Shops that turn and grind long steel shafts need one operator to lift a shaft off its supports, carry it across the bay, turn it and lay it between centres. A load on a sling swings and tips, and it takes a second person to steady it. They need an overhead gantry manipulator: a travelling bridge with a lift that the operator guides by hand and that carries the weight. The load must not swing when it is pushed from the side.

The shafts are 75 mm in diameter where they are gripped, and lie level. The bay is a dry, heated hall with about 100 lifts a day. Its roof can carry nothing, but its floor takes anchors. Compressed air at 6 bar is there, with a G1/2 inlet; no electric supply may run overhead.

The maker builds light cranes to order. Its saw takes 6 m lengths.

| Need | Target or limit |
|---|---|
| Volume | 30 a year |
| Payload; proof load | 100 kg; 125 kg |
| Bridge rating, with all that hangs on it | 500 kg, sag at most 1/600 of the span |
| Area served | at least 5.4 x 2.6 m |
| Lift | 900 mm, at least 0.4 m/s |
| Lowest shaft centre | 600 mm above the floor or less |
| Turn about the vertical | at least 150 degrees |
| Centre of mass off the grip's middle | up to 100 mm |
| Side push at the handle | 300 N, giving at most 25 mm |
| Effort to move it loaded | at most 60 N |
| Speed into the end stops | 0.6 m/s, loaded |
| Space, length x width x height | 8.7 x 4.6 x 4.5 m |
| Installed mass | at most 1.6 t |
| Loss of air | load stays up and gripped |
| Release | impossible while the shaft hangs |

**Design reasoning**

**What the side push does**

The payload is easy; the 300 N push is what shapes the machine. At the lowest lift the handle's end is about 2.5 m under the girders, so the push makes 300 x 2.53 = 760 N m. A rope balancer can't resist that, so the lift needs a rigid mast and slide.

One girder would take this moment in twist. Two girders 700 mm apart take it as 760 / 0.7 = 1090 N up and down, or 540 N on each of two trolleys. The empty carriage, at about 125 kg, puts only 310 N on a trolley, so the trolleys would lift. Each therefore has a raised pair of wheels, 0.8 mm under the track's roof, beside its four load wheels.

**A bridge that a person can push**

The moving parts are hand-pushed, so the rails are extruded 6063 with the track inside. The girder section is 220 mm deep and weighs about 14 kg/m. The first rolled steel I-beam as stiff, a 180, weighs 18.8 kg/m and leaves the wheels outside.

At the 500 kg rating, with the test weight hung on the mast, the front girder takes the larger share, as the mast stands 70 mm in front of the carriage's middle: (375 x 0.6 + 62.5) x 9.81 = 2820 N at the middle of 6.8 m, or 4.8 kN m. That gives about 17 MPa and 8 mm of sag, without counting the 80 mm stiffener on top. The runways use the same track in a 140 mm section, so one trolley serves both axes.

The stops, buffers, trolleys and carriage use up 625 mm at each rail end. A 7200 girder thus gives 5950 of travel, and a 4090 runway 2840. The saw takes 6 m, so each girder is a 5960 rail with two 620 ends. The joints lie 420 mm inside the runways, where bending is low: at most 2820 x 0.42 x 6.38 / 6.8 = 1110 N m. Fish bars below and seam plates above, 153 mm apart, take it as 7.3 kN, about 1.2 kN on each of six M8 screws. A round dowel and a diamond pin keep the running surface level.

**A frame that stands alone**

The roof carries nothing, so four posts of 140 x 5 square tube hold two welded beams. The runways hang from these on M20 rods that are clamped rigidly at both ends; pivoted rods would let the bridge sway under the push.

The bridge, carriage and tool come to about 440 kg. Loaded, at 0.6 m/s, they bring 0.5 x 540 x 0.36 = 97 J to two polyurethane buffers, 49 J each with the carriage at mid-span. With the carriage at one end, the nearer buffer stops about 370 kg, or 67 J. I allow a 75 mm buffer 54 J at 3.1 kN, which is 13 J too little, so the buffers are 100 mm long and take 54 x 100 / 75 = 72 J at the same force. Four rods share the 3.1 kN over 150 mm of free length: 775 x 75 / 474 mm³ = 123 MPa, against a yield of 660 MPa for class 8.8.

**Lifting in line with the load**

With air the only supply, a cylinder is the direct answer. Payload, slide and tool weigh about 160 kg, or 1570 N. A 63 bore with a 20 rod pulls 1680 N at 6 bar, which leaves almost nothing for friction and acceleration. An 80 bore with a 25 rod pulls 2720 N.

Above the slide, which rises to 3800 mm, the 1058 mm cylinder would pass the 4.5 m height. It stands beside the mast instead, rod down. The swivel axis lies exactly under the rod, so a balanced load puts no moment on the guides.

The slide runs on two size 15 profile rails, with block pairs 320 mm apart. The push at the handle's lowest end loads the lower pair with 300 x (1588 + 320) / 320 = 1.8 kN, 0.9 kN a block against a rating of 11.4 kN. The cylinder's stroke is 930, so the slide meets its polyurethane buffers with 15 mm left at each cap.

**Holding the mast**

The mast is an 80 x 80 slotted profile. Slot nuts hold by friction, so two pressed 10 mm pins carry its weight. At the rating, with the whole carriage counted, they take at most 4905 / 2 = 2450 N each, on a 3 mm wall: 82 MPa. Their holes are reamed through mast and plate together, so these two stay a pair.

One plate would hand the whole moment to one cross beam. A 15 mm web on the mast's side, the mast tie, joins the front and back plates, and both beams work. I estimate 160 MPa in the plates at a stop impact, still to be tested.

**Turning and balancing the shaft**

A steel spindle on two 32006 taper bearings carries the tool. The turn is 180 degrees, as far as the hose loop allows, and ends on buffers and then steel noses. A spring-applied 60 N m disc brake holds the angle.

An off-centre shaft must still hang under the axis. One lead-screw stage gives 75 mm to each side; two, back to back, give 150 in the same 416 mm length. M12 screws lock themselves, so the handwheels need no clamps.

**Jaws that don't rely on squeeze**

A friction grip drops the shaft when its force fades. Here ledges reach under the shaft and carry it by shape. With the centre of mass 100 mm off, one gripper takes 981 x 228 / 256 = 874 N, so each of its ledges takes 874 / 2 / sin 30 = 874 N. The link sees 874 x 77 / 33.5 = 2.0 kN. The links stand 4 degrees past centre, so this force pushes the crosshead on to its stop, and the jaws stay shut without air.

**Air logic and hoses**

One regulator balances the empty tool and another the load, through a G1/2 amplifier. Full speed at 0.5 m/s needs 4536 mm² x 0.5 m/s x 4.4 bar absolute, about 600 l/min. A stop button or low supply pressure closes a blocking valve at the cylinder and two rail brakes. Release passes through an interlock that compares the lift's pressure with the no-load pressure. A 26-link drag chain takes the tubes to the slide, and a slack loop takes them on to the tool.

**Making thirty a year**

No piece justifies a casting. Profiles are sawn, plates laser-cut, and the pieces with bearing or pin fits milled, turned or reamed. Sheet housings are folded. Most steel is painted or zinc-plated, and aluminium anodised.

**Assembly and service**

Posts, beams and ties go up first, then runways, trolleys and the bridge. The mast, slide and tool are built on the bench. The slide is screwed to its blocks from behind before the back beam closes the carriage; in service, the slide is lowered to reach these screws. The carriage is then lifted and pinned to its trolleys. Each of the eight trolleys holds its corner by one pin, so a 5 mm wire rope backs up each pin: four tie the girders to their trolleys, and four pass under the carriage's side beams.

**Check against the brief**

- Volume: met for the shop's own processes. The three rail sections need extrusion dies, whose cost and smallest order must be asked of the extruder before release.
- Shaft and supply: met; seats and ledges are cut for 75 mm, the inlet is G1/2 and nothing is electric.
- Payload: met, at 58% of the cylinder's pull. Proof load: 1815 N of 2720 N, to be tested.
- Rating and sag: met, 8 mm against 11.
- Area: met, 5.95 x 2.84 m against 5.4 x 2.6.
- Lift: 900 mm met; 0.5 m/s to be tested.
- Lowest shaft centre: met, 540 mm against 600.
- Turn: met, 180 degrees against 150.
- Offset mass: met, the stages reach 150 mm against 100.
- Push: to be tested; I estimate 19 mm at the lowest lift.
- Effort: to be tested; 1% rolling resistance on 540 kg is 53 N, which leaves 7 N of the 60 N to speed it up, or only 0.013 m/s². Lifting at 0.5 m/s costs 45 N in the air line alone, before seal friction. Harder wheels and a wider hose may be needed.
- End stops: not shown, with only 5 J to spare on estimated masses: with the carriage at one end, one buffer gets 67 J against the 72 J allowed. At mid-span each gets 49 J. The moving parts are to be weighed, and the buffers tested for energy and buckling; if they fall short, larger ones must be fitted.
- Space: met, 7.86 x 4.2 x 4.02 m with the cabinet door open, against 8.7 x 4.6 x 4.5.
- Mass: estimated at 1.3 to 1.45 t, to be weighed.
- Duty: bush and pad wear to be tested.
- Air loss: missed. The jaws stay locked, but the rail brakes hold only 1100 N of the 1570 N, so the blocking valve and piston seal must hold the rest. A leak there lets the load creep down, at a rate to be tested. See step 1.
- Release: missed in three cases. A slide resting on its lower buffer reads as a load set down, and so does a burst lift hose once the air fuse has shut. So may a shaft under about 5 kg, or somewhat more with friction. See step 2.

One hazard is also open: nothing yet guards against a load setting left too high. See step 3.

Other trade-offs: the operator must set the load regulator for each shaft weight. The 100 mm buffers cost 50 mm of travel on each axis.

**To do next**

The model that follows has none of these changes yet, and all three hold up its release:

1. Fit rail brakes that hold the load alone: the proof load takes 1815 / 2 = 908 N each, plus a margin for wear. They may need more room.
2. Sense the shaft's own weight with a sprung valve in the gripper head, and let the jaws open only when both it and the pressure interlock read a load set down. Its spring must suit the lightest shaft, and may cost stiffness.
3. Let the load pressure build up slowly, only while a button is held; a setting left from a heavier shaft would throw a light one up.

design.py (build123d, millimetres) builds the pieces and their assembly, and ends with product, the parts list, where each made piece names the folder of its shop programs. Its other words: bodies: what moves as one, the first standing still; joins: how the copies of a body hold; joints: a tree, each at 0 in the pose drawn; stops: copies that meet at the end of a range; loops: pins that close a linkage; couples: gears, screws, belts and cables; cables: drawn only; order: each copy with the way it comes from, and how far; show: about six seconds of the product at work; stands: false if it is held, hung or bolted down; mounted: what a wall, door or bench holds; bends: pressed aside as the other moves; carries: the load of its use; yearly: how many are made in a year; spec: the ratings, loads, sizes and flows of such a product; drives: what moves each axis; tools: tool points with their payload; tolerances: datums, sizes and fits that matter, by piece. Part 1 of 5:

FILE: design.py
"""Overhead gantry manipulator: a hand-guided, air-balanced lift axis on a twin-girder aluminium crane."""

import math
from collections import defaultdict
from functools import cache, partial
from itertools import accumulate

from build123d import *


# ---------------------------------------------------------------- sizes

# Standard parts: coarse pitch, tap drill, clearance hole, socket head, key, hexagon and nut height by thread
PITCH = {4: 0.7, 5: 0.8, 6: 1, 8: 1.25, 10: 1.5, 12: 1.75, 20: 2.5}
CORE = {4: 3.3, 5: 4.2, 6: 5, 8: 6.8, 10: 8.5, 12: 10.2, 20: 17.5}
CLEAR = {4: 4.5, 5: 5.5, 6: 6.6, 8: 9, 10: 11, 12: 13.5, 20: 22}
HEAD = {4: 7, 5: 8.5, 6: 10, 8: 13, 10: 16, 12: 18}
KEY = {4: 3, 5: 4, 6: 5, 8: 6, 10: 8, 12: 10}
HEXAGON = {5: 8, 6: 10, 8: 13, 10: 16, 12: 18, 16: 24, 20: 30}
NUT_H = {5: 4.7, 6: 5.2, 8: 6.8, 10: 8.4, 12: 10.8, 16: 14.8, 20: 18}
SUNK = {d: d + 0.5 for d in HEAD}  # depth of a counterbore
BUTTON_HOLE, LARGE_GLAND_HOLE, SMALL_GLAND_HOLE, GROMMET_HOLE, LARGE_GROMMET_HOLE = 22.5, 32.5, 20.5, 16, 22
PRESS = 0.03  # a hole that holds a dowel is reamed this much under size
LEAD_IN = 0.5  # chamfer at the mouth of a reamed hole
EDGE_BREAK = 0.3  # on the cut edges of pieces that are too large to tumble

# Slot 8 of the 40 series of machine profiles
CELL, SLOT_W, SLOT_LIP, SLOT_ROOM, SLOT_DEEP = 40, 8, 4.5, 16, 12.2
SLOT_PAIR = (-CELL / 2, CELL / 2)
STRIP_W, STRIP_T = 12, 6
CLIP_GROOVE = 1.3  # for DIN 471 circlips
ANGLE_LEG, ANGLE_T, ANGLE_HOLE = 40, 6, 25

SPAN, BAY_Y, BAY_L = 6800, -705, 4090
POST, POST_WALL, POST_OUT, POST_PITCH = 140, 5, 360, 3100
FOOT, FOOT_T, ANCHOR_PITCH, ANCHOR_HOLE = 340, 20, 270, 22
RIB_W, RIB_H, RIB_T, RIB_TOE = 90, 180, 8, 15
BEAM_Z, BEAM_W, BEAM_H, FLANGE_T, WEB_T = 3795, 110, 220, 10, 6
HEAD_W, HEAD_T, HEAD_BOLTS = 230, 10, [(x, y) for x in (-35, 35) for y in (-92, 92)]
POST_L = BEAM_Z - HEAD_T - FOOT_T
ARM_L = POST_OUT + BEAM_W / 2 - POST / 2
TIE, TIE_WALL, TIE_PLATE_T, TIE_BOLTS = 100, 4, 10, [(x, y) for x in (-75, 75) for y in (-35, 35)]
TIE_PLATE, TIE_L = (200, 130), (SPAN - WEB_T) / 2 - 2 * TIE_PLATE_T
HANGER_YS, HANGER_BAR_T, HANGER_PLATE_T, HANGER_ROD_L, CLAW_X, CLAW_T = (-2570, -1640, -240, 1160), 25, 8, 270, 72, 25
HANGER_BAR, HANGER_PLATE, HANGER_SPACER, HANGER_ROD_D = (210, 50), (110, 80), (60, 30, 45), 20

# Crane rails
RAIL_W, RAIL_WALL, SLOT_EDGE = 100, 2.5, 15
TRACK_GAP, TRACK_W, TRACK_FLOOR, TRACK_ROOF = 26, 68, 20, 76
GROOVE_GAP, GROOVE_W, GROOVE_LIP, GROOVE_DEEP = 28, 44, 7, 24
GROOVE_BLOCK_L, BLOCK_T, BLOCK_BOLT, PORT_DEEP = 110, 15, 38, 22
RUNWAY_Z, RUNWAY_H = 3390, 140
GIRDER_Z, GIRDER_H, GIRDER_L, GIRDER_PITCH = 3100, 220, 7200, 700
RAIL_JOINT_X = 2980  # the saw takes 6 m, so each rail has a joint under its outer seam plates
FISH_BAR, FISH_Z, FISH_SCREWS = (240, 45, 10), 51.5, (25, 60, 95)
JOINT_PIN_D, JOINT_PIN_L, DIAMOND_L, DIAMOND_PLAY, DIAMOND_LAND, DIAMOND_W = 8, 40, 20, 0.06, 1.5, 6.5
STIFFENER_H, STIFFENER_L = 80, 3090  # two lengths butt under the middle seam plate
SEAM_XS, SEAM_L, SEAM_H, SEAM_T, SEAM_HOLES = (-RAIL_JOINT_X, -1530, 0, 1530, RAIL_JOINT_X), 180, 60, 5, (-70, -22, 22, 70)
CAP_T, STOP_IN, STOP_Z, STOP_BOLT_HOLE, STOP_BLOCK = 6, 30, 48, 12.5, (30, TRACK_W - 3, 50)
END_TIE_X, LOAD_PLATE, LOAD_PLATE_Z = 3490, (295, 88), 134
ROPE_X, ROPE_Z, ROPE_EYE = 3270, 180, (60, -16)  # the safety ropes' holes in girder and trolley

# Trolleys; heights from the rail's underside
TROLLEY_L, TROLLEY_WEB, TROLLEY_FORK, TROLLEY_TOP, TROLLEY_SHOULDER, PIN_DROP = 260, 20, 40, 68, -4, 42
WHEEL_D, WHEEL_W, WHEEL_IN, WHEEL_PITCH = 52, 16, 15, 58
AXLES = [(-WHEEL_PITCH, TRACK_FLOOR + WHEEL_D / 2), (0, TRACK_ROOF - WHEEL_D / 2 - 0.8), (WHEEL_PITCH, TRACK_FLOOR + WHEEL_D / 2)]
BEARING_IN, BEARING_W, BEARING_D, AXLE_D, AXLE_GROOVE, AXLE_SEAT = 18, 10, 32, 12, 11.5, 16  # bearing 6201
ROLLER_D, ROLLER_BORE, ROLLER_X, ROLLER_Z, ROLLER_H = 25, 8.1, 112, 3, 14
AXLE_COLLAR, TROLLEY_POCKET, BUFFER_D, BUFFER_L = 18, 2, 50, 100
LUG_T, LUG_R, LUG_CHAMFER, GIRDER_LUG_BASE = 19.8, 14, 2.5, 7
PIN_D, LUG_BUSH_D, LUG_BUSH_L = 12, 14, 15
RUN_OUT = STOP_IN + STOP_BLOCK[0] / 2 + BUFFER_L + TROLLEY_L / 2 + GIRDER_PITCH / 2  # from a rail's end to the middle of what rides in it

# Carriage
CARRIAGE_X, CARRIAGE_Z, SIDE_BEAM_L, CROSS_Y = -650, 2965, 780, 140
CROSS_BEAM_L = GIRDER_PITCH - CELL
GIRDER_LUG_PIN, CARRIAGE_LUG_PIN = RUNWAY_Z - PIN_DROP - GIRDER_Z - GIRDER_H, GIRDER_Z - PIN_DROP - CARRIAGE_Z - CELL
STRAP_T, STRAP_SCREWS, LUG_BASE_H, GUSSET_T = 6, (-20, 20), 25, 6
GUSSET_HOLES = [(0, -35), (0, 35), (45, 0), (80, 0)]
CLIP_Y, COUPLER, COUPLER_WAY = 255, (-1165, 275, 3012), (-0.35, -0.3, -0.9)

# Mast and slide
MAST_X, MAST_Y, MAST_Z, MAST_L, MAST_PLATE_T = -660, -70, 2100, 1350, 10
WING_XS, WING_HOLES = (-110, 190), [(x, y) for x in (-93, -53, 93, 173) for y in SLOT_PAIR]  # the right wings lie behind the cabinet
STEM_RIGHT, STEM_ZS = 80, (-250, 110)  # heights from the carriage's middle
MAST_PINS, MAST_PIN_D, MAST_PIN_L, MAST_PIN_HEAD = (-225, 85), 10, 16, 4
MAST_HOLES = [(x, y) for x in SLOT_PAIR for y in MAST_PINS]
MAST_TIE_T, MAST_TIE_HOLES, TIE_PACKER_W, TIE_PACKER_T = 15, (-210, -150, -110, -70, 70), 70, 15
MAST_TIE_X = CELL + TIE_PACKER_T + MAST_TIE_T / 2
MAST_SIDE_HOLES = [(MAST_Y + y, z) for y in SLOT_PAIR for z in (-230, -190, 50, 90)]
GUIDE_H, GUIDE_PITCH, GUIDE_SEAT, BLOCK_L, BLOCK_HOLES = 28, 60, 9.7, 61.4, [(x, y) for x in (-13, 13) for y in (-13, 13)]
LIFT_RAIL_L, BLOCK_ZS, BLOCK_PLATE_T, BLOCK_PLATE_HOLES = 1350, (2505, 2825), 10, [(x, y) for x in (-26, 26) for y in SLOT_PAIR]
RAIL_SEAT_W, RAIL_SEAT_DEEP, RAIL_BRAKE_Z, RAIL_BRAKE_L, RAIL_BRAKE_PORT = 15.05, 1, 2665, 90, 21.5
SLIDE_Y = MAST_Y + 2 * CELL - RAIL_SEAT_DEEP + GUIDE_H + BLOCK_PLATE_T
SLIDE_Z, SLIDE_L, LIFT_DOWN, LIFT_UP = 1465, 1785, 350, 550
STOP_ARM_Z, STOP_ARM_H, STOP_ARM_T, PACKER_T, LIFT_BUFFER = 2755, 54, 8, 6, 30
STOP_ARM_Y, STOP_ARM_REAR, STOP_ARM_LIP, STRIKER_W, STRIKER_T = 10, 88, 28, 35, 30
BUFFER_LEGS, BUFFER_ANGLE_T, BUFFER_SCREWS = (80, 50), 8, [(x, y) for x in (25, 60) for y in SLOT_PAIR]
STOP_ARM_ROWS, PACKER_W, STOP_LUG_W, STOP_LUG_T = (-16, 16), 68, 40, 12
STOP_ARM_HOLES = [(STOP_ARM_Y - SLIDE_Y + x, y) for x in SLOT_PAIR for y in STOP_ARM_ROWS]
STOP_LUG_SCREWS = [(-CELL / 2, STOP_ARM_Z + z) for z in STOP_ARM_ROWS]

# Lift cylinder, 80 x 930, with the faces of ISO 15552. At either buffer the piston is in its cushion, 15 mm from the cap.
ROD_X, CYLINDER_Z, STROKE, CYLINDER_CAP, CYLINDER_W, CYLINDER_BOLTS = -500, 2270, 930, 43, 94, [(x, y) for x in (-36, 36) for y in (-36, 36)]
CYLINDER_L, SHELF_T, PAD_T, PAD_HOLES, SHELF_SCREWS = STROKE + 128, 15, 15, [(x, y) for x in SLOT_PAIR for y in (-26, 26)], (-27, 0, 27)
EYE_Z, EYE_H, ROD_SHOULDER, ROD_EXTENSION, LIFT_PULL = 1500, 77, 1589, 70, 2720  # newtons at 6 bar
LIFT_HOSE, LIFT_CONDUIT, LIFT_PASSAGE, VALVE_BRANCH, VALVE_LEAN, FUSE_L = 16, 25, 11, (30, 22), 50, 55
CLEVIS_BASE, CLEVIS_GAP, CLEVIS_EAR, CLEVIS_R, CLEVIS_HOLES = 8, 25.4, 12, 19, [(x, y) for x in (-32, 32) for y in (-30, 30)]
CLEVIS_PLATE, CLEVIS_PIN_D, CLEVIS_GROOVE, CLEVIS_CLIP = (80, 76), 20, 19, CLEVIS_GAP / 2 + CLEVIS_EAR + 0.1

# Drag chain
CHAIN_X, CHAIN_W, CHAIN_T, CHAIN_PITCH, CHAIN_FOLD, CHAIN_END_LS = -835, 90, 35, 50, 29, (40, 70)
CHAIN_ANGLES = [0] * 4 + [90 - 2.5 * CHAIN_FOLD] + [CHAIN_FOLD] * 5 + [90 - 2.5 * CHAIN_FOLD] + [0] * 15  # at each link's pin, from the fixed end
CHAIN_Y = MAST_Y - CELL + CHAIN_T / 2
BRACKET_T, CHAIN_SCREWS, CHAIN_END_ZS, CHAIN_SCREW_UP = 4, (-30, 0, 30), (2118, 1488), 20
CHAIN_REAR = CHAIN_Y + sum(CHAIN_PITCH * math.sin(math.radians(a)) for a in accumulate(CHAIN_ANGLES)) - CHAIN_T / 2  # the front of its moving leg
BRACKET_TOP, SHELF_DROP, CONDUIT_OUT, BRAKE_HOSE_X, FIXED_BRACKET_SCREW, MOVING_BRACKET_SCREWS = 40, 12, 32, 35, 14, (3, 27)
BRACKET_LIP, BRACKET_LEG, BRACKET_RIB_L = 22, 36, 60

# Cabinet; x to the right, y up and z forward from the middle of its back
SHEET, CABINET_W, CABINET_H, CABINET_D, DOOR_D, DOOR_GAP, CABINET_Z = 1.5, 300, 400, 182, 17, 1, 2785
CABINET_Y = -CROSS_Y - CELL / 2
CABINET_TOP_HOLES = [(x, CARRIAGE_Z - CELL / 2 - CABINET_Z) for x in (-110, 110)]
CABINET_LOW_HOLES = [(x, -175) for x in SLOT_PAIR]
STANDOFF_H, PANEL_T, STANDOFFS = 12, 4, [(x, y) for x in (-125, 125) for y in (-135, 135)]
WINDOW, LATCH, HINGE_YS, DOOR_SWING = (17, 7), (-105, 0), (-130, 130), 159.2
WINDOW_OPENING, WINDOW_FRAME, WINDOW_PANE, MOUNTING_PLATE, FILTER_SCREWS = (64, 66), (105, 76), 90, (270, 290), (-15, 15)
BIG_GLAND, HOSE_GLAND, INLET, FILTER = (-55, 120), (72, 106), (160, 142), (160, 62)
# Air units: their places on the mounting plate; then their width, the pitch of their two screws and their height
UNITS = {"Manifold": (-105, 35), "Supply monitor": (-64, 20), "Reservoir": (25, 116), "No-load regulator": (95, 15), "Amplifier": WINDOW,
         "Shuttle valve": (-112, -85), "Load valve": (-78, -88), "Grip valve": (-36, -88), "Interlock valve": (15, -98), "Pilot valve": (90, -85)}
UNIT_SIZES = {"Manifold": (28, 150, 28), "Supply monitor": (30, 76, 30), "Reservoir": (44, 120, 50), "No-load regulator": (42, 76, 36), "Amplifier": (76, 96, 46),
              "Shuttle valve": (16, 56, 16), "Load valve": (24, 96, 28), "Grip valve": (24, 96, 28), "Interlock valve": (36, 76, 30), "Pilot valve": (64, 76, 32), "Distributor": (16, 56, 14)}
RESERVOIR_EAR, UNIT_FOOT = -27, 4
UNIT_SCREWS = [(x + s * UNIT_SIZES[name][1] / 2, y + RESERVOIR_EAR) if name == "Reservoir" else (x, y + s * UNIT_SIZES[name][1] / 2) for name, (x, y) in UNITS.items() for s in (-1, 1)]

# Swivel; x and y from its axis
FOOT_PLATE_T, FOOT_PLATE_XS, FOOT_PLATE_W, REGISTER_D, REGISTER_DEEP = 20, (-220, 63), 160, 40, 4
SPINDLE_TOP = SLIDE_Z - FOOT_PLATE_T
SPINDLE_FLANGE, SPINDLE_FLANGE_T, SPINDLE_D, SPINDLE_PCD = 126, 15, 30, 104
SPINDLE_BORE, SPINDLE_PITCH, SPINDLE_RELIEF = 12, 1.5, 27.6
HOUSING_Z, HOUSING_TOP, HOUSING_D, HOUSING_NECK, HOUSING_PCD = 1336, 1424, 90, 70, 102
HOUSING_FLANGE, HOUSING_FLANGE_T, SOCKET_ROOM, SOCKET_DEEP, KEYWAY_W, KEYWAY_R, TAB_WASHER_T = 118, 12, 66, 20, 6, 14, 1.25
TAPER_OD, TAPER_T, TAPER_ZS, SEAL_ID, SEAL_D, SEAL_W = 55, 17, (1372, 1397), 40, 62, 7
TAPER_SEAT = TAPER_OD - 0.04  # P6
SPINDLE_SHOULDER, SPINDLE_THREAD = TAPER_ZS[1] + TAPER_T - SPINDLE_TOP, TAPER_ZS[0] - TAPER_T + 1 - SPINDLE_TOP
DISC_Z, DISC_D, DISC_T, DISC_PCD = 1390, 210, 5, 80
SWING = (-60, 120)  # half a turn, as far as the conduit's loop lets the tool go each way
STOP_RING_R, STOP_RING_T, DOG_R, DOG_W, DOG_L = 46, 12, 80, 20, 28
SWIVEL_BUFFER, SWIVEL_BUFFER_GIVE, SWIVEL_BUFFER_Z, SWIVEL_STOP_T, SWIVEL_STOP_SCREWS = 25, 10, 1417, 25, (50, 70)
SWIVEL_STOP_X = DOG_R - SWIVEL_STOP_T / 2
BRAKE_PLATE_T, BRAKE_SCREWS, CALIPER_SCREWS = 8, (-30, 30), [(x, y) for x in (-28, 28) for y in (1365, 1420)]

# Tool: two lead-screw stages, back to back, behind the console
TOOL_PLATE_Z, TOOL_PLATE_T, TRIM_X, HEAD_X, STAGE_TRAVEL = 1323, 15, 70, -5, 75
STAGE_L, STAGE_W, PLATE_T, STAGE_RAIL_L, STAGE_RAIL_Y, STAGE_ZS = 416, 110, 12, 400, 35, (1190, 1253)
BLOCK_X = 32
SADDLE_BLOCKS = [(x, y) for x in (-BLOCK_X, BLOCK_X) for y in (-STAGE_RAIL_Y, STAGE_RAIL_Y)]
SADDLE_HOLES, NUT_HOLES = [(x, y) for x in (-76, 76) for y in (-STAGE_RAIL_Y, STAGE_RAIL_Y)], [(x, y) for x in (-13, 13) for y in (-11, 11)]
NUT_AXIS, STAGE_END_HOLES, STOP_PIN_X, STOP_PIN_Y, STOP_PIN_DEEP = 13, (-18, 18), STAGE_TRAVEL + BLOCK_X + BLOCK_L / 2 + 4, 47.5, 8
TOOL_PLATE, SADDLE, LEAD_NUT = (245, 150), (176, 116), (36, 32, 25)
TRIM_AXIS, REACH_AXIS = GUIDE_H - NUT_AXIS, GUIDE_H + PLATE_T + NUT_AXIS  # lead screws, from their stage plate
LEAD_SCREW_L, WHEEL_X = 500, STAGE_L / 2 + PLATE_T + 1
CONSOLE_W, CONSOLE_FRONT, CONSOLE_BACK, CONSOLE_TOP, COVER_T = 270, -186, -62, 1288, 2
SIDE_X = (CONSOLE_W - PLATE_T) / 2
COVER_TOP_YS, COVER_FRONT_ZS = (-165, -80), (1210, 1245)
STOP_BUTTON, CONSOLE_GAUGE, LOAD_REGULATOR, TOOL_MANIFOLD = (55, -135), (-7, 1243), (88, 1240), (45, -95)
MANIFOLD_SCREWS, REGULATOR_SCREWS = (-55, 55), (-13, 13)
TOOL_PORTS, TRUNK_Z, TWIN = (-45, -27, -9, 9, 27, 45), 1160, (-5.5, 5.5)

# Handlebar and button boxes; x to the right, y up the legs and z forward from the handlebar's upper corners
TUBE_D, TUBE_WALL, TUBE_R, HANDLE_W, HANDLE_L, HANDLE_BACK, HANDLE_LEAN = 25, 2, 50, 480, 420, 150, 20
HANDLE_Y, HANDLE_Z, TAB_T, TAB_HOLES = -298, 1312, 6, [(28, 8), (28, -30), (-8, -30)]
TUBE_END = CONSOLE_W / 2 + TAB_T
TUBE_END_Y = HANDLE_Y + HANDLE_BACK * math.cos(math.radians(HANDLE_LEAN))
TUBE_END_Z = HANDLE_Z - HANDLE_BACK * math.sin(math.radians(HANDLE_LEAN))
BOX_W, BOX_L, BOX_D, BOX_X, BOX_Y, BUTTON_YS = 80, 185, 68, 152, -210, (55, 3, -49)
BOX_TAB_T, BOX_TAB_SCREWS, BOX_BACK_SCREWS, BOX_GLAND_DEEP, BOX_OUTLET = 4, (34, 48), (-65, 65), 38, (56, 40)
BOX_TAB_W, BOX_BACK_DEEP, LEGEND, LEGEND_DROP = 50, 10, (30, 10), 24

# Grippers; y across the work from its middle
GRIP_PLATE_Z, GRIP_PLATE_T, GRIPPER_X, GRIP_STROKE = 1030, 10, 128, 25
GRIP_TRAVEL = GRIP_STROKE - 1  # the crosshead lands on the cheeks before the piston meets its cap
GRIP_CYLINDER_L, GRIP_CYLINDER_W, GRIP_BOLTS = 70, 54.5, [(x, y) for x in (-19, 19) for y in (-19, 19)]
JAW_T, JAW_PLAY, FORK_GAP, LINK_T, CHEEK_T, CHEEK_SCREW_Y = 20, 0.5, 9, 8, 10, 42
JAW_FORK_DEEP, CROSSHEAD_BACK, PILLAR_THREAD, DISTRIBUTOR_YS = 14, 10, 18, (-42, -22)
GRIP_PORT_ZS, CHEEK_W, CROSSHEAD_W, CROSSHEAD_T, CROSSHEAD_PLAY, LINK_R = (8.2, GRIP_CYLINDER_L - 8.2), 110, 56, 32, 0.15, 8
CHEEK_X = JAW_T / 2 + JAW_PLAY + CHEEK_T / 2
ROD_END_Z = GRIP_PLATE_Z + GRIP_PLATE_T - 7 - GRIP_TRAVEL
CROSS_PIN, JAW_PIN, PIVOT = (20, 987), (48, 989), (42, 955)  # closed, the links stand 4 degrees past centre
LINK_L = math.dist(CROSS_PIN, JAW_PIN)
FINGER_CENTRE, FINGER_R, FINGER_W, FINGER_TIP, PAD_THICK = (-120, 885), 162, 15, 797, 4
WORK_D, WORK_Z, SEAT_SLOPE, LEDGE_SLOPE, LEDGE_Y, PAD_SQUEEZE = 75, 890, 30, 30, 27, 0.8  # seats and fingers are cut for a 75 mm shaft
SENSOR_SCREWS, SENSOR_PORTS, SENSOR_T, SENSOR_PRESS = (-60, -81), (-20, -32, -44), 16, 12
PAYLOAD_KG, BRIDGE_KG, CARRIAGE_KG = 100, 500, 125

# ---------------------------------------------------------------- features that many pieces share

X, Y, Z = Vector(1, 0, 0), Vector(0, 1, 0), Vector(0, 0, 1)
LOW, HIGH = (Align.CENTER, Align.CENTER, Align.MIN), (Align.CENTER, Align.CENTER, Align.MAX)
SIDES = (-1, 1)


def at(x=0, y=0, z=0, up=Z, along=None):
    """A place whose z axis points along up and whose x axis points along along."""
    return Location(Plane((x, y, z), x_dir=along or (Y if abs(up.X) > 0.9 else X), z_dir=up))


def grid(xs, ys):
    return [(x, y) for x in xs for y in ys]


def circle_of(pcd, count, start=0):
    return [(pcd / 2 * math.cos(a), pcd / 2 * math.sin(a)) for a in (math.radians(start + 360 * k / count) for k in range(count))]


def rail_holes(length):
    count = int((length - 12) // GUIDE_PITCH) + 1
    return [GUIDE_PITCH * (k - (count - 1) / 2) for k in range(count)]


def outline(*points, mode=Mode.ADD):
    turn = sum(a[0] * b[1] - a[1] * b[0] for a, b in zip(points, points[1:] + points[:1]))
    Polygon(*(points if turn > 0 else points[::-1]), align=None, mode=mode)


def panel(x0, x1, y0, y1, r=0, mode=Mode.ADD):
    with Locations(((x0 + x1) / 2, (y0 + y1) / 2)):
        RectangleRounded(abs(x1 - x0), abs(y1 - y0), r, mode=mode) if r else Rectangle(abs(x1 - x0), abs(y1 - y0), mode=mode)


def holes(d, points):
    with Locations(*points):
        Circle(d / 2, mode=Mode.SUBTRACT)


def block(x0, x1, y0, y1, z0, z1, mode=Mode.ADD):
    with Locations(((x0 + x1) / 2, (y0 + y1) / 2, (z0 + z1) / 2)):
        Box(abs(x1 - x0), abs(y1 - y0), abs(z1 - z0), mode=mode)


def boss(d, height, *places):
    with Locations(*places):
        Cylinder(d / 2, height, align=LOW)


def bore(d, depth, *places):
    with Locations(*places):
        Cylinder(d / 2, depth, align=HIGH, mode=Mode.SUBTRACT)


def drilled(d, depth, *places):
    """Blind holes that end in the drill's point."""
    bore(d, depth, *places)
    with Locations(*[p * Pos(0, 0, -depth) for p in places]):
        Cone(0, d / 2, 0.3 * d, align=HIGH, mode=Mode.SUBTRACT)


def lead_in(d, *places):
    with Locations(*places):
        Cone(d / 2, d / 2 + LEAD_IN, LEAD_IN, align=HIGH, mode=Mode.SUBTRACT)


def reamed(d, depth, *places, blind=False):
    (drilled if blind else bore)(d, depth, *places)
    lead_in(d, *places)


def tapped(d, depth, *places):
    drilled(CORE[d], depth + 3 * PITCH[d], *places)
    bore(d, depth, *places)


def counterbored(d, through, *places):
    bore(CLEAR[d], through, *places)
    bore(HEAD[d] + 1, SUNK[d], *places)


def flange(place, length, height, t, r, wings=(0, 0)):
    """A square bend and its leg. The place lies under the middle of the flat's edge: x along it, y outward, z the way of the fold.
    height is over the flat's underside; wings widen the leg past the bend at each end."""
    with BuildPart() as leg:
        with BuildSketch(Plane.YZ.offset(-length / 2)):
            with Locations((0, r + t)):
                Circle(r + t)
                Circle(r, mode=Mode.SUBTRACT)
            panel(0, r + t, 0, r + t, mode=Mode.INTERSECT)
        extrude(amount=length)
        block(-length / 2, length / 2, r, r + t, r + t, height)
        if any(wings):
            block(-length / 2 - wings[0], length / 2 + wings[1], r, r + t, r + 2 * t, height)
    return place * leg.part


def tray(w, h, depth, t=SHEET):
    """A folded tray, open toward +z; its long sides close the corners."""
    with BuildPart() as box:
        Box(w - 4 * t, h - 4 * t, t, align=LOW)
        for s in SIDES:
            add(flange(at(s * (w / 2 - 2 * t), 0, 0, along=-s * Y), h - 4 * t, depth, t, t, (2 * t, 2 * t)))
            add(flange(at(0, s * (h / 2 - 2 * t), 0, along=s * X), w - 4 * t, depth, t, t, (t - 0.4, t - 0.4)))
    return box.part


def t_slot(*places):
    """Cuts slot 8 into a sketch; each place lies on the face, with its y axis pointing out of it."""
    half = [(SLOT_W / 2, 1), (SLOT_W / 2, -SLOT_LIP), (SLOT_ROOM / 2, -SLOT_LIP), (SLOT_ROOM / 2, 3 - SLOT_DEEP), (4.5, -SLOT_DEEP)]
    with Locations(*places):
        outline(*half, *[(-x, y) for x, y in reversed(half)], mode=Mode.SUBTRACT)


def side_slots(width, heights):
    t_slot(*[Location((s * width / 2, y), -90 * s) for s in SIDES for y in heights])


def turned(*points):
    """The solid that an outline of (radius, z) sweeps about z."""
    with BuildPart() as solid:
        with BuildSketch(Plane.XZ):
            outline(*points)
        revolve(axis=Axis.Z)
    return solid.part


def hexagon(flats, z0, z1, mode=Mode.ADD):
    with BuildSketch(Plane.XY.offset(z0)) as sketch:
        RegularPolygon(flats / 2, 6, major_radius=False)
    extrude(sketch.sketch, amount=z1 - z0, mode=mode)


# ---------------------------------------------------------------- steel frame and hangers


def square_tube(side, wall, length):
    with BuildPart() as tube:
        with BuildSketch():
            RectangleRounded(side, side, 2 * wall)
            RectangleRounded(side - 2 * wall, side - 2 * wall, wall, mode=Mode.SUBTRACT)
        extrude(amount=length)
    return tube.part


def make_post():
    return square_tube(POST, POST_WALL, POST_L)


def make_post_arm():  # reaches in under the beam, clear of the girders' ends
    return square_tube(POST, POST_WALL, ARM_L)


def make_cross_tie():  # half of a tie between the beams
    return square_tube(TIE, TIE_WALL, TIE_L)


def make_post_foot():
    with BuildPart() as foot:
        with BuildSketch():
            RectangleRounded(FOOT, FOOT, 15)
            holes(ANCHOR_HOLE, circle_of(ANCHOR_PITCH * math.sqrt(2), 4, 45) + [(0, 0)])  # the middle one vents the post
        extrude(amount=FOOT_T)
    return foot.part


def make_post_gusset():
    with BuildPart() as gusset:
        with BuildSketch():
            outline((12, 0), (RIB_W, 0), (RIB_W, RIB_TOE), (RIB_TOE, RIB_H), (0, RIB_H), (0, 12))  # its corner clears the weld
        extrude(amount=RIB_T)
    return gusset.part


def make_post_head():
    with BuildPart() as head:
        with BuildSketch():
            panel(-POST / 2 - 10, POST_OUT + BEAM_W / 2 + 10, -HEAD_W / 2, HEAD_W / 2, 10)
            holes(CLEAR[12], [(POST_OUT + x, y) for x, y in HEAD_BOLTS])
        extrude(amount=HEAD_T)
    return head.part


def make_beam_upper_flange():
    with BuildPart() as flat:
        Box(BAY_L, BEAM_W, FLANGE_T, align=LOW)
    return flat.part


def make_beam_lower_flange():
    with BuildPart() as flat:
        Box(BAY_L, BEAM_W, FLANGE_T, align=LOW)
        bore(CLEAR[12], FLANGE_T, *[at(s * POST_PITCH / 2 + y, x, FLANGE_T) for s in SIDES for x, y in HEAD_BOLTS])
    return flat.part


def make_beam_web():
    with BuildPart() as flat:
        Box(BAY_L, BEAM_H - 2 * FLANGE_T, WEB_T, align=LOW)
        bore(CLEAR[12], WEB_T, *[at(s * POST_PITCH / 2 + x, y, WEB_T) for s in SIDES for x, y in TIE_BOLTS])
    return flat.part


def make_tie_plate():
    with BuildPart() as plate:
        with BuildSketch():
            RectangleRounded(*TIE_PLATE, 8)
            holes(CLEAR[12], TIE_BOLTS + [(0, 0)])
        extrude(amount=TIE_PLATE_T)
    return plate.part


def make_hanger_bar():  # a nut on each side of it locks the rod, and levels the runway by 10 mm up or down
    with BuildPart() as bar:
        Box(*HANGER_BAR, HANGER_BAR_T, align=LOW)
        bore(CLEAR[HANGER_ROD_D], HANGER_BAR_T, at(0, 0, HANGER_BAR_T))
        bore(CLEAR[12], HANGER_BAR_T, *[at(s * CLAW_X, 0, HANGER_BAR_T) for s in SIDES])
    return bar.part


def make_hanger_spacer():  # leaves room under the beam for the upper nut and its spanner
    with BuildPart() as piece:
        Box(*HANGER_SPACER, align=LOW)
        bore(CLEAR[12], HANGER_SPACER[2], at(0, 0, HANGER_SPACER[2]))
    return piece.part


def make_beam_claw():  # its toe bears on the flange, its heel on the hanger's spacer
    with BuildPart() as claw:
        with BuildSketch():
            outline((-40, FLANGE_T), (16, FLANGE_T), (16, 0), (30, 0), (30, 26), (14, 40), (-14, 40), (-40, 18))
        extrude(amount=CLAW_T)
        bore(12, 40 - FLANGE_T, at(0, 40, CLAW_T / 2, Y))
    return claw.part


def make_hanger_plate():
    with BuildPart() as plate:
        with BuildSketch():
            RectangleRounded(*HANGER_PLATE, 6)
            holes(CLEAR[HANGER_ROD_D], [(0, 0)])
        extrude(amount=HANGER_PLATE_T)
    return plate.part


def make_groove_block():  # lies in a rail's top groove
    with BuildPart() as nut:
        with BuildSketch():
            RectangleRounded(GROOVE_BLOCK_L, GROOVE_W - 2, 4)
            holes(HANGER_ROD_D, [(0, 0)])
            holes(12, grid((-BLOCK_BOLT, BLOCK_BOLT), [0]))
        extrude(amount=BLOCK_T)
    return nut.part


# ---------------------------------------------------------------- crane rails and bridge


def screw_ports(height):
    return grid((-25, 25), [TRACK_FLOOR / 2]) + grid((-30, 30), [height - SLOT_EDGE])


def rail_section(height):
    """Trolley channel below, twin round chambers and hanger groove above, a slot near each corner."""
    inner, ceiling, chamber_r = RAIL_W / 2 - RAIL_WALL, height - GROOVE_DEEP - 3, 22
    chambers = grid((-24, 24), [ceiling - 1 - chamber_r])
    with BuildSketch() as section:
        panel(-RAIL_W / 2, RAIL_W / 2, 0, height, 3)
        panel(-TRACK_GAP / 2, TRACK_GAP / 2, -1, TRACK_FLOOR + 2, mode=Mode.SUBTRACT)
        panel(-TRACK_W / 2, TRACK_W / 2, TRACK_FLOOR, TRACK_ROOF, 1.5, Mode.SUBTRACT)
        panel(-GROOVE_GAP / 2, GROOVE_GAP / 2, height - GROOVE_LIP - 2, height + 1, mode=Mode.SUBTRACT)
        panel(-GROOVE_W / 2, GROOVE_W / 2, height - GROOVE_DEEP, height - GROOVE_LIP, mode=Mode.SUBTRACT)
        side_slots(RAIL_W, (SLOT_EDGE, height - SLOT_EDGE))
        holes(CORE[8], screw_ports(height))
        for s in SIDES:
            panel(s * (TRACK_W / 2 + RAIL_WALL), s * inner, 27, TRACK_ROOF, 1.5, Mode.SUBTRACT)
            with BuildSketch(mode=Mode.SUBTRACT):
                panel(s * RAIL_WALL / 2, s * inner, TRACK_ROOF + 4, ceiling, 2)
                if height == GIRDER_H:
                    holes(2 * (chamber_r + RAIL_WALL), chambers)
        if height == GIRDER_H:
            holes(2 * chamber_r, chambers)
    return section.sketch


def rail(height, x0, x1, capped, dowel_hole=JOINT_PIN_D):
    """A length of rail along x. A capped end has its ports tapped and a hole for the stop bolt; a joint has pins in two ports and screws through the side walls."""
    with BuildPart() as length:
        extrude(Plane.YZ.offset(x0) * rail_section(height), amount=x1 - x0)
        for x, s in zip((x0, x1), SIDES):
            ports = [at(x, y, z, s * X) for y, z in screw_ports(height)]
            if s in capped:
                bore(8, PORT_DEEP, *ports)
                bore(STOP_BOLT_HOLE, RAIL_W, at(x - s * STOP_IN, RAIL_W / 2, STOP_Z, Y))
            else:
                bore(dowel_hole, PORT_DEEP, *ports[:2])
                bore(CLEAR[8], RAIL_WALL, *[at(x - s * u, e * RAIL_W / 2, FISH_Z, e * Y) for u in FISH_SCREWS for e in SIDES])
    return length.part


def make_fish_bar():  # lies in a side chamber across a rail joint; its screws clamp the wall to it once the joint is drawn shut
    with BuildPart() as bar:
        Box(*FISH_BAR, align=HIGH)
        bore(8, FISH_BAR[2], *[at(s * x, 0, 0) for x in FISH_SCREWS for s in SIDES])
    return bar.part


def make_stop_block():  # sits in the track on the stop bolt and gives the trolley's buffer a flat face
    with BuildPart() as piece:
        Box(*STOP_BLOCK, align=LOW)
        bore(STOP_BOLT_HOLE, STOP_BLOCK[1], at(0, STOP_BLOCK[1] / 2, STOP_Z - TRACK_FLOOR, Y))
    return piece.part


def make_runway():
    return rail(RUNWAY_H, -BAY_L / 2, BAY_L / 2, SIDES)


def make_girder_rail():
    return rail(GIRDER_H, -RAIL_JOINT_X, RAIL_JOINT_X, [], JOINT_PIN_D - PRESS)


def make_girder_end():
    with BuildPart() as length:
        add(rail(GIRDER_H, RAIL_JOINT_X, GIRDER_L / 2, [1]))
        bore(12, RAIL_W, at(ROPE_X, RAIL_W / 2, ROPE_Z, Y))
    return length.part


def make_end_tie():
    with BuildPart() as tie:
        extrude(Plane.YZ * rail_section(GIRDER_H), amount=(GIRDER_PITCH - RAIL_W) / 2, both=True)
    return tie.part


def make_stiffener():
    slots = (SLOT_EDGE, STIFFENER_H - SLOT_EDGE)
    with BuildPart() as stiffener:
        with BuildSketch(Plane.YZ):
            panel(-RAIL_W / 2, RAIL_W / 2, 0, STIFFENER_H, 3)
            panel(0.5 - GROOVE_GAP / 2, GROOVE_GAP / 2 - 0.5, -5, 1)  # the tongue centres it in the rail's groove
            side_slots(RAIL_W, slots)
            half = [(35, 3), (35, 26), (47, 26), (47, 54), (35, 54), (35, 75)]
            outline(*half, *[(-x, y) for x, y in reversed(half)], mode=Mode.SUBTRACT)
            panel(-10.5, 10.5, -2, 4, mode=Mode.SUBTRACT)
        extrude(amount=STIFFENER_L / 2, both=True)
    return stiffener.part


def make_seam_plate():
    with BuildPart() as plate:
        with BuildSketch():
            RectangleRounded(SEAM_L, SEAM_H, 3)
            holes(CLEAR[6], grid(SEAM_HOLES, (-SLOT_EDGE, SLOT_EDGE)))
        extrude(amount=SEAM_T)
    return plate.part


def nut_strip(length, d, xs):
    with BuildPart() as strip:
        with BuildSketch():
            Rectangle(length, STRIP_W)
            holes(d, grid(xs, [0]))
        extrude(amount=STRIP_T)
    return strip.part


def make_seam_nut_strip():
    return nut_strip(SEAM_L, 6, SEAM_HOLES)


def end_cap(height):
    with BuildPart() as cap:
        with BuildSketch():
            panel(-RAIL_W / 2, RAIL_W / 2, -2, height, 4)
            holes(8.5, screw_ports(height))
        extrude(amount=CAP_T)
    return cap.part


def make_girder_cap():
    return end_cap(GIRDER_H)


def make_runway_cap():
    return end_cap(RUNWAY_H)


def make_load_plate():
    with BuildPart() as plate:
        with BuildSketch():
            RectangleRounded(*LOAD_PLATE, 3)
        extrude(amount=1)
    return plate.part


def angle(width, heights):
    """A length of stock angle with its legs along x and y; holes lie at these heights in each leg."""
    with BuildPart() as piece:
        with BuildSketch():
            panel(0, ANGLE_LEG, 0, ANGLE_T)
            panel(0, ANGLE_T, 0, ANGLE_LEG)
        extrude(amount=width / 2, both=True)
        bore(CLEAR[8], ANGLE_T, *[at(ANGLE_HOLE, ANGLE_T, z, Y) for z in heights], *[at(ANGLE_T, ANGLE_HOLE, z, X) for z in heights])
    return piece.part


def make_tie_angle():
    return angle(28, [0])


def make_corner_angle():
    return angle(2 * CELL, SLOT_PAIR)


def make_buffer_angle():
    t = BUFFER_ANGLE_T
    with BuildPart() as piece:
        with BuildSketch():
            panel(0, BUFFER_LEGS[0], 0, t)
            panel(0, t, 0, BUFFER_LEGS[1])
        extrude(amount=CELL, both=True)
        bore(CLEAR[8], t, *[at(x, t, z, Y) for x, z in BUFFER_SCREWS])
        bore(8, t, at(t, ANGLE_HOLE, 0, X))
    return piece.part


def lug(length, width, base, pin):
    """A base with an upright eye, whose pin lies along y."""
    with BuildPart() as piece:
        with BuildSketch():
            RectangleRounded(width, length, 3)
        extrude(amount=base)
        block(-LUG_R, LUG_R, -LUG_T / 2, LUG_T / 2, 0, pin + LUG_R)
        chamfer(piece.edges().filter_by(Axis.X).group_by(Axis.Z)[-1], LUG_CHAMFER)  # leads it into the trolley's fork
        reamed(LUG_BUSH_D, LUG_T, at(0, LUG_T / 2, pin, Y))
    return piece.part


def make_girder_lug():
    with BuildPart() as piece:
        add(lug(GROOVE_BLOCK_L, 60, GIRDER_LUG_BASE, GIRDER_LUG_PIN))
        bore(CLEAR[12], GIRDER_LUG_BASE, *[at(0, s * BLOCK_BOLT, GIRDER_LUG_BASE) for s in SIDES])
    return piece.part


# ---------------------------------------------------------------- trolleys


def make_trolley_body():
    half, tip = TROLLEY_L / 2, 16
    with BuildPart() as body:
        with BuildSketch() as side:
            lower = [(half, TROLLEY_TOP), (half, -10), (102, -10), (18, -PIN_DROP - tip)]
            outline(*lower, *[(-x, y) for x, y in reversed(lower)])
            fillet([v for v in side.vertices() if abs(v.X) < half or v.Y > 0], 10)
            for s in SIDES:  # notches for the side rollers
                panel(s * (ROLLER_X - 20), s * (half + 10), ROLLER_Z, ROLLER_Z + ROLLER_H, 6.5, Mode.SUBTRACT)
            holes(AXLE_SEAT, AXLES)
            holes(PIN_D, [(0, -PIN_DROP)])
            holes(8, grid((-ROPE_EYE[0], ROPE_EYE[0]), [ROPE_EYE[1]]))
        extrude(amount=TROLLEY_FORK / 2, both=True)
        for s in SIDES:  # the web passes through the rail's slot
            block(-half, half, TROLLEY_SHOULDER, TROLLEY_TOP, s * TROLLEY_WEB / 2, s * TROLLEY_FORK / 2, Mode.SUBTRACT)
        block(-half, half, -PIN_DROP - tip, -PIN_DROP + LUG_R + 3, -TROLLEY_WEB / 2, TROLLEY_WEB / 2, Mode.SUBTRACT)  # the fork
        with BuildSketch(*[Plane.XY.offset(s * TROLLEY_FORK / 2) for s in SIDES]) as pockets:  # they leave a rib over the pin
            for s in SIDES:
                outline((s * 5, -10), (s * 50, -10), (s * 50, -32), (s * 24, -47), (s * 5, -22))
            fillet(pockets.vertices(), 5)
        extrude(amount=TROLLEY_POCKET, both=True, mode=Mode.SUBTRACT)
        lead_in(AXLE_SEAT, *[at(x, y, TROLLEY_WEB / 2) for x, y in AXLES])
        lead_in(PIN_D, at(0, -PIN_DROP, TROLLEY_FORK / 2))
        reamed(8 - PRESS, 46, *[at(s * ROLLER_X, -10, 0, -Y) for s in SIDES], blind=True)
        tapped(10, 28, *[at(s * half, STOP_Z, 0, s * X) for s in SIDES])
    return body.part


def make_axle():  # seats for 6201, grooves for DIN 471; it is pressed into the trolley up to its collar
    end, clip = BEARING_IN + BEARING_W + 3, BEARING_IN + BEARING_W
    seat, collar, r, groove = (AXLE_SEAT + 0.06) / 2, AXLE_COLLAR / 2, AXLE_D / 2, AXLE_GROOVE / 2
    journal = [(r, BEARING_IN), (r, clip), (groove, clip), (groove, clip + CLIP_GROOVE), (r, clip + CLIP_GROOVE), (r, end - 0.5), (r - 0.5, end), (0, end)]
    middle = [(seat - 0.3, -BEARING_IN), (seat, 1 - BEARING_IN), (seat, TROLLEY_WEB / 2), (collar, TROLLEY_WEB / 2), (collar, BEARING_IN - 1), (collar - 1, BEARING_IN)]
    return turned(*[(r, -z) for r, z in reversed(journal)], *middle, *journal)


def make_wheel():
    r, seat, fit = WHEEL_D / 2, BEARING_IN - WHEEL_IN, (BEARING_D - 0.08) / 2
    face, bead = seat + BEARING_W, BEARING_D / 2 - 0.35  # the bearing snaps in behind the bead
    return turned((13.5, 0), (r - 1, 0), (r, 1), (r, WHEEL_W - 2), (r - 2, WHEEL_W), (BEARING_D / 2 + 0.5, WHEEL_W), (bead, WHEEL_W - 1.5), (bead, face + 0.4), (fit, face), (fit, seat), (13.5, seat))


def make_side_roller():
    r, h = ROLLER_D / 2, ROLLER_H - 0.4
    return turned((ROLLER_BORE / 2, 0), (r - 1, 0), (r, 1), (r, h - 1), (r - 1, h), (ROLLER_BORE / 2, h))


# ---------------------------------------------------------------- carriage, mast and slide


def profile(nx, ny, length, tap=False):
    """Slotted machine profile of nx by ny cells along z."""
    xs, ys = ([CELL * (k - (n - 1) / 2) for k in range(n)] for n in (nx, ny))
    w, h = nx * CELL, ny * CELL
    with BuildPart() as bar:
        with BuildSketch():
            RectangleRounded(w, h, 3)
            side_slots(w, ys)
            t_slot(*[Location((x, s * h / 2), 90 - 90 * s) for s in SIDES for x in xs])
            holes(CORE[8], grid(xs, ys))
            with Locations(*grid((5.75 - w / 2, w / 2 - 5.75), (5.75 - h / 2, h / 2 - 5.75))):
                RectangleRounded(6.5, 6.5, 1, mode=Mode.SUBTRACT)
            with BuildSketch(mode=Mode.SUBTRACT):  # the chamber between the cells
                RectangleRounded(w - 6, 18, 1)
                if nx > 1:
                    RectangleRounded(18, h - 6, 1)
                    Rectangle(39, 39, rotation=45)
                else:
                    Rectangle(19, 19, rotation=45)
        extrude(amount=length)
        if tap:
            bore(8, PORT_DEEP, *[at(x, y, 0, -Z) for x, y in grid(xs, ys)])
    return bar.part


def make_side_beam():
    return profile(1, 2, SIDE_BEAM_L)


def make_cross_beam():
    return profile(1, 2, CROSS_BEAM_L)


def make_mast():
    with BuildPart() as mast:
        add(profile(2, 2, MAST_L))
        for x in SLOT_PAIR:  # the rails' seats are milled in one clamping
            block(x - RAIL_SEAT_W / 2, x + RAIL_SEAT_W / 2, CELL - RAIL_SEAT_DEEP, CELL, 0, MAST_L, Mode.SUBTRACT)
        bore(MAST_PIN_D, 4, *[at(0, -CELL, CARRIAGE_Z + z - MAST_Z, -Y) for z in MAST_PINS])
    return mast.part


def make_mast_pin():  # the mast hangs on two of them; each is pressed in up to its head
    r = (MAST_PIN_D + PRESS) / 2  # s6 in a reamed H7 hole
    return turned((0, -MAST_PIN_L), (r - 1, -MAST_PIN_L), (r, 1 - MAST_PIN_L), (r, 0), (7.5, 0), (7.5, MAST_PIN_HEAD - 0.5), (7, MAST_PIN_HEAD), (0, MAST_PIN_HEAD))


def make_slide():
    with BuildPart() as slide:
        add(profile(2, 2, SLIDE_L, tap=True))
        bore(CLEAR[8], 2 * CELL, *[at(x, CELL, z + u - SLIDE_Z, Y) for z in (*BLOCK_ZS, RAIL_BRAKE_Z) for u, x in BLOCK_PLATE_HOLES])  # for the block plates' screws
        bore(CLEAR[8], 2 * CELL, *[at(x, CELL, z - SLIDE_Z, Y) for x, z in STOP_LUG_SCREWS])  # for the stop arm's lug
    return slide.part


def make_carriage_gusset():
    with BuildPart() as plate:
        with BuildSketch() as flat:
            outline((-20, -52), (20, -52), (97, -18), (97, 18), (20, 52), (-20, 52))
            fillet(flat.vertices(), 4)
            holes(CLEAR[8], GUSSET_HOLES)
        extrude(amount=GUSSET_T)
    return plate.part


def make_carriage_lug():
    with BuildPart() as piece:
        add(lug(70, CELL, LUG_BASE_H, CARRIAGE_LUG_PIN))
        for y in STRAP_SCREWS:
            bore(CORE[8], CELL, at(CELL / 2, y, LUG_BASE_H / 2, X))
            bore(8, 17, *[at(s * CELL / 2, y, LUG_BASE_H / 2, s * X) for s in SIDES])
    return piece.part


def make_strap():
    with BuildPart() as plate:
        with BuildSketch():
            panel(-35, 35, -CELL, CELL + LUG_BASE_H, 3)
            holes(CLEAR[8], grid([0], SLOT_PAIR) + grid(STRAP_SCREWS, [CELL + LUG_BASE_H / 2]))
        extrude(amount=STRAP_T)
    return plate.part


def mast_plate(left, more):
    """Wings for a cross beam and a stem for the tie between the two plates."""
    with BuildPart() as plate:
        with BuildSketch():
            panel(*WING_XS, -CELL, CELL, 4)
            panel(left, STEM_RIGHT, *STEM_ZS, 4)
            holes(CLEAR[8], WING_HOLES + grid([MAST_TIE_X], MAST_TIE_HOLES) + more)
        extrude(amount=MAST_PLATE_T)
    return plate.part


def make_mast_plate():  # both pin holes are drilled and reamed through plate and mast, screwed together; the two stay a pair
    with BuildPart() as plate:
        add(mast_plate(-CELL, MAST_HOLES))
        reamed(MAST_PIN_D, MAST_PLATE_T, *[at(0, y, MAST_PLATE_T) for y in MAST_PINS])
    return plate.part


def make_back_plate():
    return mast_plate(-20, [])

def make_mast_tie():  # a web on the mast's right side, which takes the mast's moment to both cross beams
    half = CROSS_Y - CELL / 2 - MAST_PLATE_T
    with BuildPart() as tie:
        with BuildSketch():
            panel(-half, half, *STEM_ZS)
            holes(CLEAR[8], MAST_SIDE_HOLES)
        extrude(amount=MAST_TIE_T)
        tapped(8, 18, *[at(s * half, y, MAST_TIE_T / 2, s * X) for s in SIDES for y in MAST_TIE_HOLES])
    return tie.part


def make_mast_tie_packer():  # keeps the tie off the slide and its brake tubes
    with BuildPart() as packer:
        with BuildSketch():
            panel(MAST_Y - TIE_PACKER_W / 2, MAST_Y + TIE_PACKER_W / 2, *STEM_ZS)
            holes(CLEAR[8], MAST_SIDE_HOLES)
        extrude(amount=TIE_PACKER_T)
    return packer.part


def make_rail_nut_strip():
    return nut_strip(LIFT_RAIL_L, 4, rail_holes(LIFT_RAIL_L))


def make_block_plate():  # carries two guide blocks or brakes; the rails align it before the slide is screwed to it from behind
    with BuildPart() as plate:
        with BuildSketch():
            RectangleRounded(2 * CELL, 2 * CELL, 4)
            holes(8, BLOCK_PLATE_HOLES)
        extrude(amount=BLOCK_PLATE_T)
        for y in SLOT_PAIR:
            counterbored(4, BLOCK_PLATE_T, *[at(u, y + v, BLOCK_PLATE_T) for u, v in BLOCK_HOLES])
    return plate.part


def make_stop_arm():  # x runs forward from the slide; the striker is welded on its front end, the lip on its rear end
    with BuildPart() as arm:
        with BuildSketch():
            panel(-STOP_ARM_REAR, STOP_ARM_Y - MAST_Y + STRIKER_W / 2 + 6, -STOP_ARM_H / 2, STOP_ARM_H / 2)
            holes(CLEAR[8], STOP_ARM_HOLES)
        extrude(amount=STOP_ARM_T)
    return arm.part


def make_stop_arm_lip():
    with BuildPart() as lip:
        Box(STOP_ARM_T, STOP_ARM_H, STOP_ARM_LIP, align=LOW)
    return lip.part


def make_stop_arm_lug():  # welded inside the arm; two screws through the slide hold it, so that the buffers can't drive the arm along its slots
    with BuildPart() as piece:
        with BuildSketch():
            panel(0, STOP_LUG_W, -STOP_ARM_H / 2, STOP_ARM_H / 2)
            holes(8, [(PACKER_T + CELL + x, z - STOP_ARM_Z) for x, z in STOP_LUG_SCREWS])
        extrude(amount=STOP_LUG_T)
    return piece.part


def make_striker():  # meets the lift's buffers with its whole end faces
    with BuildPart() as striker:
        Box(STRIKER_W, STOP_ARM_H, STRIKER_T, align=LOW)
    return striker.part


def make_packer():  # keeps the stop arm off the mast
    with BuildPart() as plate:
        with BuildSketch():
            panel(STOP_ARM_Y - SLIDE_Y - PACKER_W / 2, STOP_ARM_Y - SLIDE_Y + PACKER_W / 2, -STOP_ARM_H / 2, STOP_ARM_H / 2, 2)
            holes(CLEAR[8], STOP_ARM_HOLES)
        extrude(amount=PACKER_T)
    return plate.part


def make_cylinder_pad():
    with BuildPart() as pad:
        with BuildSketch():
            RectangleRounded(2 * CELL, 2 * CELL, 4)
        extrude(amount=PAD_T)
        bore(CLEAR[8], PAD_T, *[at(x, y, PAD_T) for x, y in PAD_HOLES])
        counterbored(8, PAD_T, *[at(x, 0, PAD_T) for x in SHELF_SCREWS])
    return pad.part


def make_cylinder_shelf():
    x, y, half = MAST_X + CELL + PAD_T - ROD_X, MAST_Y - SLIDE_Y, 52
    with BuildPart() as shelf:
        with BuildSketch() as flat:
            outline((x, y - CELL), (x + 45, y - CELL), (half, -half), (half, half), (-half, half), (x, -20))
            fillet([v for v in flat.vertices() if v.X > x + 1], 8)
            holes(45.5, [(0, 0)])  # the cylinder's centring collar
            holes(CLEAR[10], CYLINDER_BOLTS)
        extrude(amount=SHELF_T)
        tapped(8, 21, *[at(x, y + v, SHELF_T / 2, -X) for v in SHELF_SCREWS])
    return shelf.part


def chain_bracket(x1):
    """The web that a chain end is screwed to, with a shelf behind it for the conduit's gland; x from the chain's middle, y up from its end, z forward."""
    t, half = BRACKET_T, CHAIN_W / 2 + 5
    with BuildPart() as bracket:
        with BuildSketch():
            panel(-half, x1, 2 - SHELF_DROP, BRACKET_TOP)
            panel(-half, half, -SHELF_DROP, 0)
            holes(CLEAR[6], grid(CHAIN_SCREWS, [CHAIN_SCREW_UP]))
        extrude(amount=t)
        add(flange(at(0, -SHELF_DROP, t, -Z, X), 2 * half, CONDUIT_OUT + 30, t, t))
        bore(LARGE_GLAND_HOLE, t, at(0, -SHELF_DROP - t, -CONDUIT_OUT, Y))
    return bracket.part


def make_fixed_chain_bracket():
    t, x0, x1 = BRACKET_T, -CHAIN_W / 2 - 5, MAST_X + CELL + 8 - CHAIN_X
    with BuildPart() as bracket:
        add(chain_bracket(x1))
        add(flange(at((x0 + x1) / 2, BRACKET_TOP, 0), x1 - x0, BRACKET_LIP, t, t))  # a stiffening lip
        bore(CLEAR[8], t, *[at(MAST_X - CHAIN_X + x, FIXED_BRACKET_SCREW, t) for x in SLOT_PAIR])
    return bracket.part


def make_moving_chain_bracket():
    t, x = BRACKET_T, MAST_X - CELL - CHAIN_X
    with BuildPart() as bracket:
        add(chain_bracket(x - 2 * t))
        add(flange(at(x - 2 * t, (BRACKET_TOP + 2 - SHELF_DROP) / 2, 0, along=-Y), BRACKET_TOP + SHELF_DROP - 2, BRACKET_LEG, t, t))
        bore(CLEAR[8], t, *[at(x, y, CHAIN_REAR - SLIDE_Y - CELL / 2, X) for y in MOVING_BRACKET_SCREWS])
        bore(SMALL_GLAND_HOLE, t, at(BRAKE_HOSE_X, -SHELF_DROP - t, -CONDUIT_OUT + 8, Y))
    return bracket.part


def make_bracket_rib():  # braces the moving bracket's web against its leg; its corner clears the bend
    leg = BRACKET_LEG - BRACKET_T
    with BuildPart() as rib:
        with BuildSketch():
            outline((5, 0), (BRACKET_RIB_L, 0), (BRACKET_RIB_L, 8), (15, leg), (0, leg), (0, 5))
        extrude(amount=BRACKET_T)
    return rib.part


def make_foot_plate():
    x0, x1 = FOOT_PLATE_XS
    slide_x, t = MAST_X - ROD_X, FOOT_PLATE_T
    with BuildPart() as plate:
        with BuildSketch():
            panel(x0, x1, -FOOT_PLATE_W / 2, FOOT_PLATE_W / 2, 4)
            panel(0, DOG_R, 34, FOOT_PLATE_W / 2, 4)  # an ear for the right swivel stop
            holes(CLEAR[8], grid((-SWIVEL_STOP_X, SWIVEL_STOP_X), SWIVEL_STOP_SCREWS))
        extrude(amount=t)
        counterbored(8, t, *[at(slide_x + x, y, 0, -Z) for x, y in grid(SLOT_PAIR, SLOT_PAIR)])
        bore(8, t, *[at(slide_x + x, s * (CELL + ANGLE_HOLE), t) for x in SLOT_PAIR for s in SIDES])
        bore(8, t, *[at(x, y, t) for x, y in circle_of(SPINDLE_PCD, 6, 30)])
        bore(6, t, *[at(x, y, t) for x, y in CLEVIS_HOLES])
        bore(REGISTER_D, REGISTER_DEEP, at(0, 0, 0, -Z))  # centres the spindle
        tapped(8, 16, *[at(x0, y, t / 2, -X) for y in BRAKE_SCREWS])
    return plate.part
